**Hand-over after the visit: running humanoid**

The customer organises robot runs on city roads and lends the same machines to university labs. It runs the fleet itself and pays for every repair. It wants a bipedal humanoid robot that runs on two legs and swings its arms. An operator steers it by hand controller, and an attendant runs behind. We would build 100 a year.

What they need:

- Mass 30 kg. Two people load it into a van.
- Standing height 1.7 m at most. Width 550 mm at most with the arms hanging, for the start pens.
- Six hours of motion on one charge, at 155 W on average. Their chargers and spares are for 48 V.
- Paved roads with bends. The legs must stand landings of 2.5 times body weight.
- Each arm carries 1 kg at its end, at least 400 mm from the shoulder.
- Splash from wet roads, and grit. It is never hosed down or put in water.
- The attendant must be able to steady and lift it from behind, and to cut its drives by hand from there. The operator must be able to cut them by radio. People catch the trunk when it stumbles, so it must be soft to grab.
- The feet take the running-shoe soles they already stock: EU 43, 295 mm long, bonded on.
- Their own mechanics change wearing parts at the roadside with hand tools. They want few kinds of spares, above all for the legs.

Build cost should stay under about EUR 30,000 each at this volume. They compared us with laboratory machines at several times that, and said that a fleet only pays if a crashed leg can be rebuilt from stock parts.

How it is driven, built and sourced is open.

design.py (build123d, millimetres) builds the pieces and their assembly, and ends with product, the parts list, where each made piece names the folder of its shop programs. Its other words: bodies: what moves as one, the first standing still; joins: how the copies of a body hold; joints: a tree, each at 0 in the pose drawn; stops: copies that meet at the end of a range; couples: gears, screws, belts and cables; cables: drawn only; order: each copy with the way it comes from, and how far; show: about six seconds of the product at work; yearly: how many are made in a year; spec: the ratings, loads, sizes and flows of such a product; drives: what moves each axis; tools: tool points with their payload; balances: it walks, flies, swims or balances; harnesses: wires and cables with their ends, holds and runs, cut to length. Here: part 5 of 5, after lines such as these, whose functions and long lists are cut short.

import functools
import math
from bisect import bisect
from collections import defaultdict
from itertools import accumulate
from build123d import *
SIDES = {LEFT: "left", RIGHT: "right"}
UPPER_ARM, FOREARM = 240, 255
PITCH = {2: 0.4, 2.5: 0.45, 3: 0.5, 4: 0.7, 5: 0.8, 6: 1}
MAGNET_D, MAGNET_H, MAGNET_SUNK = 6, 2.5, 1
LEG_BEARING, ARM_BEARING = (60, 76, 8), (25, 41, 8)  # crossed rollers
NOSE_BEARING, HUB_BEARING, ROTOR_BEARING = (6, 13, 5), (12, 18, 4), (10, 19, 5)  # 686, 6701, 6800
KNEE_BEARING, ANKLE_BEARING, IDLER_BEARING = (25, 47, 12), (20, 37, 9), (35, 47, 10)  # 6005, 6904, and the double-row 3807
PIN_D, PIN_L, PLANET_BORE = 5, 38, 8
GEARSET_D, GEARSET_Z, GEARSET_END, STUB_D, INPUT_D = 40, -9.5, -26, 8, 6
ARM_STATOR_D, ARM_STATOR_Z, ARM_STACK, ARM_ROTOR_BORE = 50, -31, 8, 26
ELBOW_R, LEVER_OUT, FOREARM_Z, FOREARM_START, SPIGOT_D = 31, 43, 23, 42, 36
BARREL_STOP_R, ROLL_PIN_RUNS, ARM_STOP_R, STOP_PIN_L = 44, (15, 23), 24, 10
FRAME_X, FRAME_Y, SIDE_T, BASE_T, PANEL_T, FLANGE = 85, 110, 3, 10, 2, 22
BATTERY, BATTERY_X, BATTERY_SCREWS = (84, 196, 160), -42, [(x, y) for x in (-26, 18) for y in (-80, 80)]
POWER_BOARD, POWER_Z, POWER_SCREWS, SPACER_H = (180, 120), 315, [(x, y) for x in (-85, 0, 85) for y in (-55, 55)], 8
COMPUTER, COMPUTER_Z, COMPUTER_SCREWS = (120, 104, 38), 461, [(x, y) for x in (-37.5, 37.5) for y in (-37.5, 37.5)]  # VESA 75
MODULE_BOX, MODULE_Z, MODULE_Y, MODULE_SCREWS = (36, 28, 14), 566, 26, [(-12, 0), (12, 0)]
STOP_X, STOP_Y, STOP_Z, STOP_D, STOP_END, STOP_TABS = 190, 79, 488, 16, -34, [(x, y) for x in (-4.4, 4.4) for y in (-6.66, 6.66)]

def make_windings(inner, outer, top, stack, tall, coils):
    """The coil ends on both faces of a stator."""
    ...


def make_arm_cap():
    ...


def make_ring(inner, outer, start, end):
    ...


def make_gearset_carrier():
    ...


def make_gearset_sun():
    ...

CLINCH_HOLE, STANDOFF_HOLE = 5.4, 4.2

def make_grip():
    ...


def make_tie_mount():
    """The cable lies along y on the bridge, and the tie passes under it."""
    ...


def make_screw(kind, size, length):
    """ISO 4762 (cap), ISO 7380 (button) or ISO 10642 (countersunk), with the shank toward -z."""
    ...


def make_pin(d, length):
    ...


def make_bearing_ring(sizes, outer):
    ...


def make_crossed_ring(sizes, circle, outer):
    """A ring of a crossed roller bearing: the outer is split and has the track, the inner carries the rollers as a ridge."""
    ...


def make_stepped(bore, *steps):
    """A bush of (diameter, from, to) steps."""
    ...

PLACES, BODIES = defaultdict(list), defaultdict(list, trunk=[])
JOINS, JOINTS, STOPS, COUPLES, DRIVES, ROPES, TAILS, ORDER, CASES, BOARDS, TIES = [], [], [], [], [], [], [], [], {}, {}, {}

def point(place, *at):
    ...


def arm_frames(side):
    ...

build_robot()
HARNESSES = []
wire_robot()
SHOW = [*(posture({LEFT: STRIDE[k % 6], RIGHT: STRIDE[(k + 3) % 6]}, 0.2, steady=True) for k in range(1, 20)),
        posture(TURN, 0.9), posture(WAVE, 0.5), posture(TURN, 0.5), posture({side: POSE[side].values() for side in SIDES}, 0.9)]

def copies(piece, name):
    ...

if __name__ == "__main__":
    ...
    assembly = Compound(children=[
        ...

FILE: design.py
        *copies(make_arm_cap(), "Arm drive cap"),  # Arm drive cap
        *copies(make_ring(16.5, GEARSET_D / 2, GEARSET_END, GEARSET_Z), "Gear set ring"),  # Gear set ring
        *copies(make_gearset_carrier(), "Gear set carrier"),  # Gear set carrier
        *copies(make_gearset_sun(), "Gear set sun"),  # Gear set sun
        *copies(make_ring(17.5, ARM_STATOR_D / 2, ARM_STATOR_Z - ARM_STACK, ARM_STATOR_Z), "Arm motor stator"),  # Arm motor stator
        *copies(make_windings(18.8, ARM_STATOR_D / 2 - 1.6, ARM_STATOR_Z, ARM_STACK, 4, 18), "Arm motor windings"),  # Arm motor windings
        *copies(make_ring(ARM_ROTOR_BORE / 2, 16.9, ARM_STATOR_Z - ARM_STACK - 2, ARM_STATOR_Z + 2), "Arm motor rotor"),  # Arm motor rotor
        *copies(make_crossed_ring(LEG_BEARING, 67, outer=True), "Leg output bearing outer ring"),  # Leg output bearing outer ring
        *copies(make_crossed_ring(LEG_BEARING, 67, outer=False), "Leg output bearing inner ring"),  # Leg output bearing inner ring
        *copies(make_crossed_ring(ARM_BEARING, 32.7, outer=True), "Arm output bearing outer ring"),  # Arm output bearing outer ring
        *copies(make_crossed_ring(ARM_BEARING, 32.7, outer=False), "Arm output bearing inner ring"),  # Arm output bearing inner ring
        *copies(make_bearing_ring(NOSE_BEARING, outer=True), "Bearing 686 outer ring"),  # Bearing 686 outer ring
        *copies(make_bearing_ring(NOSE_BEARING, outer=False), "Bearing 686 inner ring"),  # Bearing 686 inner ring
        *copies(make_bearing_ring(HUB_BEARING, outer=True), "Bearing 6701 outer ring"),  # Bearing 6701 outer ring
        *copies(make_bearing_ring(HUB_BEARING, outer=False), "Bearing 6701 inner ring"),  # Bearing 6701 inner ring
        *copies(make_bearing_ring(ROTOR_BEARING, outer=True), "Bearing 6800 outer ring"),  # Bearing 6800 outer ring
        *copies(make_bearing_ring(ROTOR_BEARING, outer=False), "Bearing 6800 inner ring"),  # Bearing 6800 inner ring
        *copies(make_bearing_ring(IDLER_BEARING, outer=True), "Bearing 3807 outer ring"),  # Bearing 3807 outer ring
        *copies(make_bearing_ring(IDLER_BEARING, outer=False), "Bearing 3807 inner ring"),  # Bearing 3807 inner ring
        *copies(make_bearing_ring(KNEE_BEARING, outer=True), "Bearing 6005 outer ring"),  # Bearing 6005 outer ring
        *copies(make_bearing_ring(KNEE_BEARING, outer=False), "Bearing 6005 inner ring"),  # Bearing 6005 inner ring
        *copies(make_bearing_ring(ANKLE_BEARING, outer=True), "Bearing 6904 outer ring"),  # Bearing 6904 outer ring
        *copies(make_bearing_ring(ANKLE_BEARING, outer=False), "Bearing 6904 inner ring"),  # Bearing 6904 inner ring
        *copies(make_ring(0, MAGNET_D / 2, 0, MAGNET_H), "Sensor magnet"),  # Sensor magnet
        *copies(make_pin(3, 10), "Dowel 3x10"),  # Dowel 3x10
        *copies(make_pin(4, 12), "Dowel 4x12"),  # Dowel 4x12
        *copies(make_pin(4, 16), "Dowel 4x16"),  # Dowel 4x16
        *copies(make_pin(PIN_D, STOP_PIN_L), "Dowel 5x10"),  # Dowel 5x10
        *copies(make_pin(5, 16), "Dowel 5x16"),  # Dowel 5x16
        *copies(make_pin(6, 10), "Dowel 6x10"),  # Dowel 6x10
        *copies(make_ring(1.5, 2, -6, 0), "Insert M3"),  # Insert M3
        *copies(make_stepped(4, (7.9, 0, 2), (CLINCH_HOLE, -0.9, 0)), "Clinch nut M4"),  # Clinch nut M4
        *copies(make_ring(1.5, STANDOFF_HOLE / 2, 0, PANEL_T + SPACER_H), "Standoff M3x10"),  # Standoff M3x10
        *copies(make_grip(), "Grip"),  # Grip
        *copies(make_tie_mount(), "Tie mount"),  # Tie mount
        *copies(make_screw("cap", 3, 8), "Bright cap screw M3x8"),  # Bright cap screw M3x8
        *copies(make_screw("cap", 3, 12), "Bright cap screw M3x12"),  # Bright cap screw M3x12
        *copies(make_screw("cap", 4, 6), "Bright cap screw M4x6"),  # Bright cap screw M4x6
        *copies(make_screw("cap", 4, 30), "Bright cap screw M4x30"),  # Bright cap screw M4x30
        *copies(make_screw("button", 3, 10), "Button screw M3x10"),  # Button screw M3x10
        *copies(make_screw("button", 4, 8), "Button screw M4x8"),  # Button screw M4x8
        *copies(make_screw("button", 4, 10), "Button screw M4x10"),  # Button screw M4x10
        *copies(make_screw("button", 6, 25), "Button screw M6x25"),  # Button screw M6x25
        *copies(make_screw("cap", 2, 10), "Cap screw M2x10"),  # Cap screw M2x10
        *copies(make_screw("cap", 2.5, 6), "Cap screw M2.5x6"),  # Cap screw M2.5x6
        *copies(make_screw("cap", 2.5, 10), "Cap screw M2.5x10"),  # Cap screw M2.5x10
        *copies(make_screw("cap", 3, 8), "Cap screw M3x8"),  # Cap screw M3x8
        *copies(make_screw("cap", 3, 16), "Cap screw M3x16"),  # Cap screw M3x16
        *copies(make_screw("cap", 3, 35), "Cap screw M3x35"),  # Cap screw M3x35
        *copies(make_screw("cap", 4, 20), "Cap screw M4x20"),  # Cap screw M4x20
        *copies(make_screw("cap", 4, 30), "Cap screw M4x30"),  # Cap screw M4x30
        *copies(make_screw("cap", 4, 35), "Cap screw M4x35"),  # Cap screw M4x35
        *copies(make_screw("cap", 5, 20), "Cap screw M5x20"),  # Cap screw M5x20
        *copies(make_screw("cap", 6, 20), "Cap screw M6x20"),  # Cap screw M6x20
        *copies(make_screw("countersunk", 3, 8), "Countersunk screw M3x8"),  # Countersunk screw M3x8
        *copies(make_screw("countersunk", 3, 10), "Countersunk screw M3x10"),  # Countersunk screw M3x10
        *copies(make_screw("countersunk", 3, 16), "Countersunk screw M3x16"),  # Countersunk screw M3x16
        *copies(make_screw("countersunk", 4, 8), "Countersunk screw M4x8"),  # Countersunk screw M4x8
        *copies(make_screw("countersunk", 4, 12), "Countersunk screw M4x12"),  # Countersunk screw M4x12
        *copies(make_screw("countersunk", 4, 14), "Countersunk screw M4x14"),  # Countersunk screw M4x14
        *copies(make_screw("countersunk", 4, 16), "Countersunk screw M4x16"),  # Countersunk screw M4x16
        *copies(make_screw("countersunk", 4, 20), "Countersunk screw M4x20"),  # Countersunk screw M4x20
        *copies(make_screw("countersunk", 4, 25), "Countersunk screw M4x25"),  # Countersunk screw M4x25
        *copies(make_screw("countersunk", 5, 16), "Countersunk screw M5x16"),  # Countersunk screw M5x16
        *copies(make_screw("countersunk", 5, 25), "Countersunk screw M5x25"),  # Countersunk screw M5x25
        *copies(make_screw("countersunk", 6, 12), "Countersunk screw M6x12"),  # Countersunk screw M6x12
    ])


def made(folder, material, finish, *threads):
    return {"folder": folder, "material": material, "finish": finish, **({"threads": list(threads)} if threads else {})}


def bought(name, material, finish, grams, *threads):
    return {"bought": name, "material": material, "finish": finish, "grams": grams, **({"threads": list(threads)} if threads else {})}


def thread(male, d, pitch, start, end):
    return {"male": male, "d": d, "pitch": pitch, "from": start, "to": end}


def threads_under(screws, size):
    return [thread(False, size, PITCH[size], (x, y, 0), (x, y, 2.5 * size)) for x, y in screws]


ALLOY, SHEET, STAINLESS = "aluminium 7075-T6", "aluminium 5052-H32", "stainless steel 303"
GEAR_STEEL = "case-hardening steel 16MnCr5"
BLACK, GREY, BRIGHT, PLASTIC = "#1b1c1e anodised aluminium", "#77797d anodised aluminium", "aluminium", "#232426 plastic"
LEG_MOTOR = "frameless outer-rotor torque motor 88 x 18, bore 66, 48 V, 2.5 N m at 10 A, 7.3 N m peak, 1500 rpm, thermistor in the winding"
ARM_MOTOR = "frameless torque motor 50 x 8, bore 26, 48 V, 0.25 N m at 3.4 A, 0.7 N m peak, 5000 rpm"
GEAR_SET = "planetary gearbox set 40 mm, two stages, 35:1, 24 N m peak, with knurled ring and serrated output"

product = {
    "name": "Tendon-driven running humanoid",
    "yearly": 100,
    "pieces": {
        "Pelvis": made("pelvis", ALLOY, BLACK),
        "Left hood": made("left_hood", "PA12", "#484a4b plastic"),
        "Right hood": made("right_hood", "PA12", "#484a4b plastic"),
        "Yaw yoke": made("yaw_yoke", ALLOY, "#484a4b anodised aluminium"),
        "Left roll yoke": made("left_roll_yoke", ALLOY, BLACK),
        "Right roll yoke": made("right_roll_yoke", ALLOY, BLACK),
        "Hip cup": made("hip_cup", ALLOY, BLACK),
        "Outer thigh half": made("outer_thigh_half", ALLOY, BLACK),
        "Inner thigh half": made("inner_thigh_half", ALLOY, BLACK),
        "Knee drum": made("knee_drum", ALLOY, BLACK),
        "Ankle drum": made("ankle_drum", ALLOY, BLACK),
        "Rope thimble": made("rope_thimble", STAINLESS, "stainless steel"),
        "Rope toggle": made("rope_toggle", STAINLESS, "stainless steel"),
        "Left knee pulley": made("left_knee_pulley", ALLOY, BLACK),
        "Right knee pulley": made("right_knee_pulley", ALLOY, BLACK),
        "Knee idler": made("knee_idler", ALLOY, BLACK),
        "Knee spacer": made("knee_spacer", ALLOY, BRIGHT),
        "Knee axle": made("knee_axle", ALLOY, BRIGHT),
        "Left outer shank half": made("left_outer_shank_half", ALLOY, BLACK),
        "Right outer shank half": made("right_outer_shank_half", ALLOY, BLACK),
        "Left inner shank half": made("left_inner_shank_half", ALLOY, BLACK),
        "Right inner shank half": made("right_inner_shank_half", ALLOY, BLACK),
        "Joint encoder board": made("joint_encoder_board", "FR4", "black plastic"),
        "Encoder guard": made("encoder_guard", "PA12", PLASTIC),
        "Foot bracket": made("foot_bracket", ALLOY, BRIGHT),
        "Ankle pulley": made("ankle_pulley", ALLOY, BLACK),
        "Ankle axle": made("ankle_axle", ALLOY, BRIGHT),
        "Foot plate": made("foot_plate", ALLOY, BLACK),
        "Sole": bought("running shoe sole, EU 43, EVA foam with rubber tread", "foam", "#ebe9e4 plastic", 120),
        "Knee buffer": bought("polyurethane buffer disc 12 x 5, 95 Shore A", "rubber", "black rubber", 0.7),
        "Shoulder barrel": made("shoulder_barrel", ALLOY, BLACK),
        "Roll bracket": made("roll_bracket", ALLOY, BLACK),
        "Shoulder pilot": made("shoulder_pilot", STAINLESS, "stainless steel"),
        "Left shoulder plate": made("left_shoulder_plate", ALLOY, GREY),

        "Right shoulder plate": made("right_shoulder_plate", ALLOY, GREY),
        "Left upper arm": made("left_upper_arm", ALLOY, GREY),
        "Right upper arm": made("right_upper_arm", ALLOY, GREY),
        "Left arm cover": made("left_arm_cover", "PA12", PLASTIC),
        "Right arm cover": made("right_arm_cover", "PA12", PLASTIC),
        "Elbow lever": made("elbow_lever", ALLOY, GREY),
        "Forearm": made("forearm", "PA12", "#4c4c52 paint"),
        "Torso base": made("torso_base", ALLOY, BLACK),
        "Left side plate": made("left_side_plate", ALLOY, BLACK),
        "Right side plate": made("right_side_plate", ALLOY, BLACK),
        "Back panel": made("back_panel", SHEET, BLACK),
        "Cable bush": made("cable_bush", "PA12", PLASTIC),
        "Handle bar": made("handle_bar", ALLOY, BLACK),
        "Deck": made("deck", SHEET, BLACK),
        "Power board": made("power_board", "FR4", "green plastic"),
        "Battery": bought("lithium-ion pack 13S4P 21700, 48 V, 0.94 kWh, 60 A, in a case with blind threads, with management board, thermistors, main switch, charging and XT60 sockets", "lithium cells in an aluminium case", "black paint", 4300, *threads_under(BATTERY_SCREWS, 5)),
        "Computer": bought("fanless computer, 12 V 25 W, with four CAN ports, two serial ports and a digital input and output", "aluminium", "dark grey paint", 480, *threads_under(COMPUTER_SCREWS, 4)),
        "Inertial unit": bought("inertial measurement unit, six axes, 5 V, serial", "ABS", "dark grey plastic", 18, *threads_under(MODULE_SCREWS, 3)),
        "Radio receiver": bought("radio receiver 2.4 GHz for the hand controller, 5 V, serial", "ABS", "dark grey plastic", 18, *threads_under(MODULE_SCREWS, 3)),
        "Stop pod": made("stop_pod", "PA12", "yellow plastic"),
        "Stop button body": bought("emergency stop button 16 mm, 30 mm head, twist release, 1 NC", "PA6", "black plastic", 5, thread(True, STOP_D, 1, (0, 0, -9.5), (0, 0, -0.5))),
        "Stop button head": bought("emergency stop button 16 mm, 30 mm head, twist release, 1 NC", "PA6", "red plastic", 6),
        "Stop button nut": bought("emergency stop button 16 mm, 30 mm head, twist release, 1 NC", "PA6", "grey plastic", 1.5, thread(False, STOP_D, 1, (0, 0, -5.9), (0, 0, -2))),
        "Stop button contacts": bought("emergency stop button 16 mm, 30 mm head, twist release, 1 NC", "PA6", "grey plastic", 5),
        "Vest front": made("vest_front", "foam", "#58c6d8 plastic"),
        "Vest back": made("vest_back", "foam", "#f1f0f6 plastic"),
        "Band": made("band", "fabric", "black fabric"),
        "Band eye": made("band_eye", "fabric", "black fabric"),
        "Band tail": made("band_tail", "fabric", "black fabric"),
        "Buckle socket": bought("side-release buckle 30 mm, acetal, black", "pom", "black plastic", 4.2),
        "Buckle plug": bought("side-release buckle 30 mm, acetal, black", "pom", "black plastic", 3.8),
        "Handle": made("handle", "aluminium 6061-T6", "white paint"),
        "Tube insert M6": bought("knurled threaded insert M6 for tube 16 x 2", "steel", "zinc steel", 12, thread(False, 6, 1, (0, 0, 0), (0, 0, -18))),
        "Leg drive housing": made("leg_drive_housing", ALLOY, BLACK),
        "Planet carrier": made("planet_carrier", ALLOY, BRIGHT),
        "Carrier plate": made("carrier_plate", ALLOY, BRIGHT),
        "Ring gear": made("ring_gear", GEAR_STEEL, "steel"),
        "Planet pinion": made("planet_pinion", GEAR_STEEL, "steel"),
        "Planet wheel": made("planet_wheel", GEAR_STEEL, "steel"),
        "Sun shaft": made("sun_shaft", GEAR_STEEL, "steel"),
        "Rotor hub": made("rotor_hub", ALLOY, GREY),
        "Gear cover": made("gear_cover", ALLOY, BRIGHT),
        "Hub seal": bought("rotary shaft seal 12 x 16 x 3, type G, one lip without spring, NBR", "rubber NBR", "black rubber", 0.9),
        "Socket blank": made("socket_blank", "PA12", PLASTIC),
        "Leg drive back plate": made("leg_drive_back_plate", ALLOY, BLACK),
        "Leg driver board": made("leg_driver_board", "FR4", "green plastic"),
        "Leg drive cap": made("leg_drive_cap", "ABS", PLASTIC),
        "Cable saddle": made("cable_saddle", "PA12", PLASTIC),
        "Planet pin": bought("hardened dowel pin 5 m6 x 38, 60 HRC", "hardened steel", "ground steel", 5.8),
        "Thrust washer": bought("thrust washer 5 x 10 x 0.5, hardened and polished", "hardened steel", "ground steel", 0.23),
        "Needle cage": bought("needle bearing cage K5x8x10", "bearing steel", "bright steel", 1),
        "Leg motor stator": bought(LEG_MOTOR, "laminated silicon steel", "steel", 265),
        "Leg motor windings": bought(LEG_MOTOR, "copper", "copper", 65),
        "Leg motor rotor": bought(LEG_MOTOR, "steel ring with neodymium magnets", "nickel", 135),
        "Arm drive housing": made("arm_drive_housing", ALLOY, BLACK),
        "Arm drive flange": made("arm_drive_flange", ALLOY, BRIGHT),
        "Arm rotor shaft": made("arm_rotor_shaft", ALLOY, BRIGHT),
        "Arm drive back plate": made("arm_drive_back_plate", ALLOY, BLACK),
        "Arm driver board": made("arm_driver_board", "FR4", "green plastic"),
        "Arm drive cap": made("arm_drive_cap", "ABS", PLASTIC),
        "Gear set ring": bought(GEAR_SET, "steel", "steel", 50),
        "Gear set carrier": bought(GEAR_SET, "steel", "steel", 65),
        "Gear set sun": bought(GEAR_SET, "steel", "steel", 3),
        "Arm motor stator": bought(ARM_MOTOR, "laminated silicon steel", "steel", 39.6),
        "Arm motor windings": bought(ARM_MOTOR, "copper", "copper", 43),
        "Arm motor rotor": bought(ARM_MOTOR, "steel ring with neodymium magnets", "nickel", 32.5),
        "Leg output bearing outer ring": bought("sealed crossed roller bearing 60 x 76 x 8, full complement, 11.7 kN static", "bearing steel", "ground steel", 57),
        "Leg output bearing inner ring": bought("sealed crossed roller bearing 60 x 76 x 8, full complement, 11.7 kN static", "bearing steel", "ground steel", 41),
        "Arm output bearing outer ring": bought("crossed roller bearing 25 x 41 x 8, split outer ring, 3.83 kN", "bearing steel", "ground steel", 29),
        "Arm output bearing inner ring": bought("crossed roller bearing 25 x 41 x 8, split outer ring, 3.83 kN", "bearing steel", "ground steel", 21),
        "Bearing 686 outer ring": {"bought": "BEARING 686"},
        "Bearing 686 inner ring": {"bought": "BEARING 686"},
        "Bearing 6701 outer ring": bought("sealed ball bearing 6701-2RS, 12 x 18 x 4", "bearing steel", "ground steel", 2),
        "Bearing 6701 inner ring": bought("sealed ball bearing 6701-2RS, 12 x 18 x 4", "bearing steel", "ground steel", 1.1),
        "Bearing 6800 outer ring": {"bought": "BEARING 6800"},
        "Bearing 6800 inner ring": {"bought": "BEARING 6800"},
        "Bearing 3807 outer ring": bought("sealed double-row angular ball bearing 3807-2RS, 35 x 47 x 10, 6.9 kN static", "bearing steel", "ground steel", 25),
        "Bearing 3807 inner ring": bought("sealed double-row angular ball bearing 3807-2RS, 35 x 47 x 10, 6.9 kN static", "bearing steel", "ground steel", 15),
        "Bearing 6005 outer ring": bought("sealed ball bearing 6005-2RSH, 25 x 47 x 12, 6.55 kN static", "bearing steel", "ground steel", 54),
        "Bearing 6005 inner ring": bought("sealed ball bearing 6005-2RSH, 25 x 47 x 12, 6.55 kN static", "bearing steel", "ground steel", 26),
        "Bearing 6904 outer ring": bought("sealed ball bearing 6904-2RS, 20 x 37 x 9, 3.7 kN static", "bearing steel", "ground steel", 24),
        "Bearing 6904 inner ring": bought("sealed ball bearing 6904-2RS, 20 x 37 x 9, 3.7 kN static", "bearing steel", "ground steel", 12),
        "Sensor magnet": bought("neodymium magnet 6 x 2.5, N35H, magnetised across its diameter", "neodymium", "nickel", 0.5),
        "Dowel 3x10": {"bought": "ISO2338 3x10"},
        "Dowel 4x12": {"bought": "ISO2338 4x12"},
        "Dowel 4x16": {"bought": "ISO2338 4x16"},
        "Dowel 5x10": {"bought": "ISO2338 5x10"},
        "Dowel 5x16": {"bought": "ISO2338 5x16"},
        "Dowel 6x10": {"bought": "ISO2338 6x10"},
        "Insert M3": {"bought": "INSERT M3x6"},
        "Clinch nut M4": {"bought": "CLINCH M4"},
        "Standoff M3x10": {"bought": "STANDOFF M3x10"},
        "Grip": bought("foam grip sleeve 16 x 24 x 70", "foam", "#f1f0f6 plastic", 3),
        "Tie mount": bought("self-adhesive cable tie mount 12.5 x 12.5", "PA6", "black plastic", 0.3),
        "Bright cap screw M3x8": {"bought": "ISO4762 M3x8", "finish": "stainless steel"},
        "Bright cap screw M3x12": {"bought": "ISO4762 M3x12", "finish": "stainless steel"},
        "Bright cap screw M4x6": {"bought": "ISO4762 M4x6", "finish": "stainless steel"},
        "Bright cap screw M4x30": {"bought": "ISO4762 M4x30", "finish": "stainless steel"},
        "Button screw M3x10": {"bought": "ISO7380 M3x10", "finish": "stainless steel"},
        "Button screw M4x8": {"bought": "ISO7380 M4x8", "finish": "stainless steel"},
        "Button screw M4x10": {"bought": "ISO7380 M4x10", "finish": "stainless steel"},
        "Button screw M6x25": {"bought": "ISO7380 M6x25", "finish": "stainless steel"},
        "Cap screw M2x10": {"bought": "ISO4762 M2x10", "finish": "blackened steel"},
        "Cap screw M2.5x6": {"bought": "ISO4762 M2.5x6", "finish": "blackened steel"},
        "Cap screw M2.5x10": {"bought": "ISO4762 M2.5x10", "finish": "blackened steel"},
        "Cap screw M3x8": {"bought": "ISO4762 M3x8", "finish": "blackened steel"},
        "Cap screw M3x16": {"bought": "ISO4762 M3x16", "finish": "blackened steel"},
        "Cap screw M3x35": {"bought": "ISO4762 M3x35", "finish": "blackened steel"},
        "Cap screw M4x20": {"bought": "ISO4762 M4x20", "finish": "blackened steel"},
        "Cap screw M4x30": {"bought": "ISO4762 M4x30", "finish": "blackened steel"},
        "Cap screw M4x35": {"bought": "ISO4762 M4x35", "finish": "blackened steel"},
        "Cap screw M5x20": {"bought": "ISO4762 M5x20", "finish": "blackened steel"},
        "Cap screw M6x20": {"bought": "ISO4762 M6x20", "finish": "blackened steel"},
        "Countersunk screw M3x8": {"bought": "ISO10642 M3x8", "finish": "blackened steel"},
        "Countersunk screw M3x10": {"bought": "ISO10642 M3x10", "finish": "blackened steel"},
        "Countersunk screw M3x16": {"bought": "ISO10642 M3x16", "finish": "blackened steel"},
        "Countersunk screw M4x8": {"bought": "ISO10642 M4x8", "finish": "blackened steel"},
        "Countersunk screw M4x12": {"bought": "ISO10642 M4x12", "finish": "blackened steel"},
        "Countersunk screw M4x14": {"bought": "ISO10642 M4x14", "finish": "blackened steel"},
        "Countersunk screw M4x16": {"bought": "ISO10642 M4x16", "finish": "blackened steel"},
        "Countersunk screw M4x20": {"bought": "ISO10642 M4x20", "finish": "blackened steel"},
        "Countersunk screw M4x25": {"bought": "ISO10642 M4x25", "finish": "blackened steel"},
        "Countersunk screw M5x16": {"bought": "ISO10642 M5x16", "finish": "blackened steel"},
        "Countersunk screw M5x25": {"bought": "ISO10642 M5x25", "finish": "blackened steel"},
        "Countersunk screw M6x12": {"bought": "ISO10642 M6x12", "finish": "blackened steel"},
    },
    "bodies": BODIES,
    "joins": JOINS,
    "joints": JOINTS,
    "stops": STOPS,
    "couples": COUPLES,
    "drives": DRIVES,
    "tools": [{"on": f"Forearm-{k}", "at": point(arm_frames(side)[2], 0, -FOREARM, FOREARM_Z), "payload_kg": 1} for k, side in enumerate(SIDES, 1)],
    "balances": True,
    # Rails
    #   BATTERY, 48 V: 13S pack with its own management board and main switch, XT60 and AWG12 to the power board's 25 A fuse; 20 A rms, 55 A peak.
    #   LIMB1, LIMB2, 48 V, fused at 15 A: the five drivers of each leg, chained through XT30 plugs in AWG16.
    #   LIMB3, LIMB4, 48 V, fused at 3 A: the four drivers of each arm, chained through XH plugs in AWG24.
    #     The drivers share out each limb's supply: a leg takes 12 A rms, and 27 A (1.3 kW) for the 0.1 s of a push-off; an arm 2.4 A rms and 5 A.
    #   +12V, 5 A: step-down converter on the power board, as COMPUTER (3 A fuse) for the computer, and as LOGIC (1 A) for the relay's coil, leg drivers and joint encoders.
    #   +5V: from the computer's serial ports to the inertial unit and the radio receiver.
    # Each motor has its driver board on its back, which also reads the rotor's magnet; three soldered leads carry the phases.
    # A leg driver also reads the thermistor in its winding, and lowers its current from 110 C.
    # Each limb is one twisted CAN bus from the computer through the power board; on the legs it runs on to the knee and ankle encoders.
    # Hips and arms have no encoder at the output, and a rotor's sensor repeats every 30 and 10.3 degrees of its joint. So each driver has an accelerometer,
    # calibrated to 1 degree: gravity on the link beyond a joint, against the inertial unit's, tells which turn its rotor is in. With the robot hung up or at rest,
    # pitch and roll of hips and shoulders so know their angles without moving, at each start and after every stop. Only axes that lift next to nothing run
    # against an end stop, at a tenth of their torque: hip yaw, and arm twist and elbow once the arm has rolled 15 degrees out from the vest.
    # Knee and ankle encoders, against their rotors, measure each rope's stretch; at half a per cent the controller halts the run and calls for a new rope.
    # The stop button, in series with an output of the computer that the hand controller can drop, feeds the main relay and the precharge switch,
    # and so cuts all four LIMB rails. The computer reads that loop, and the drivers' supply volts tell it that the relay has opened.
    # A chopper on the power board burns off braking energy above 57 V, also from behind a blown limb fuse. There are no brakes and no fans.
    # The cables below are the eight tendons and the tails of their eyes.
    "cables": ROPES + TAILS,
    "harnesses": HARNESSES,
    "order": ORDER,
    "show": SHOW,
    "spec": {"grams": 30000, "volts": 48, "watts": 155, "run_hours": 6},
}
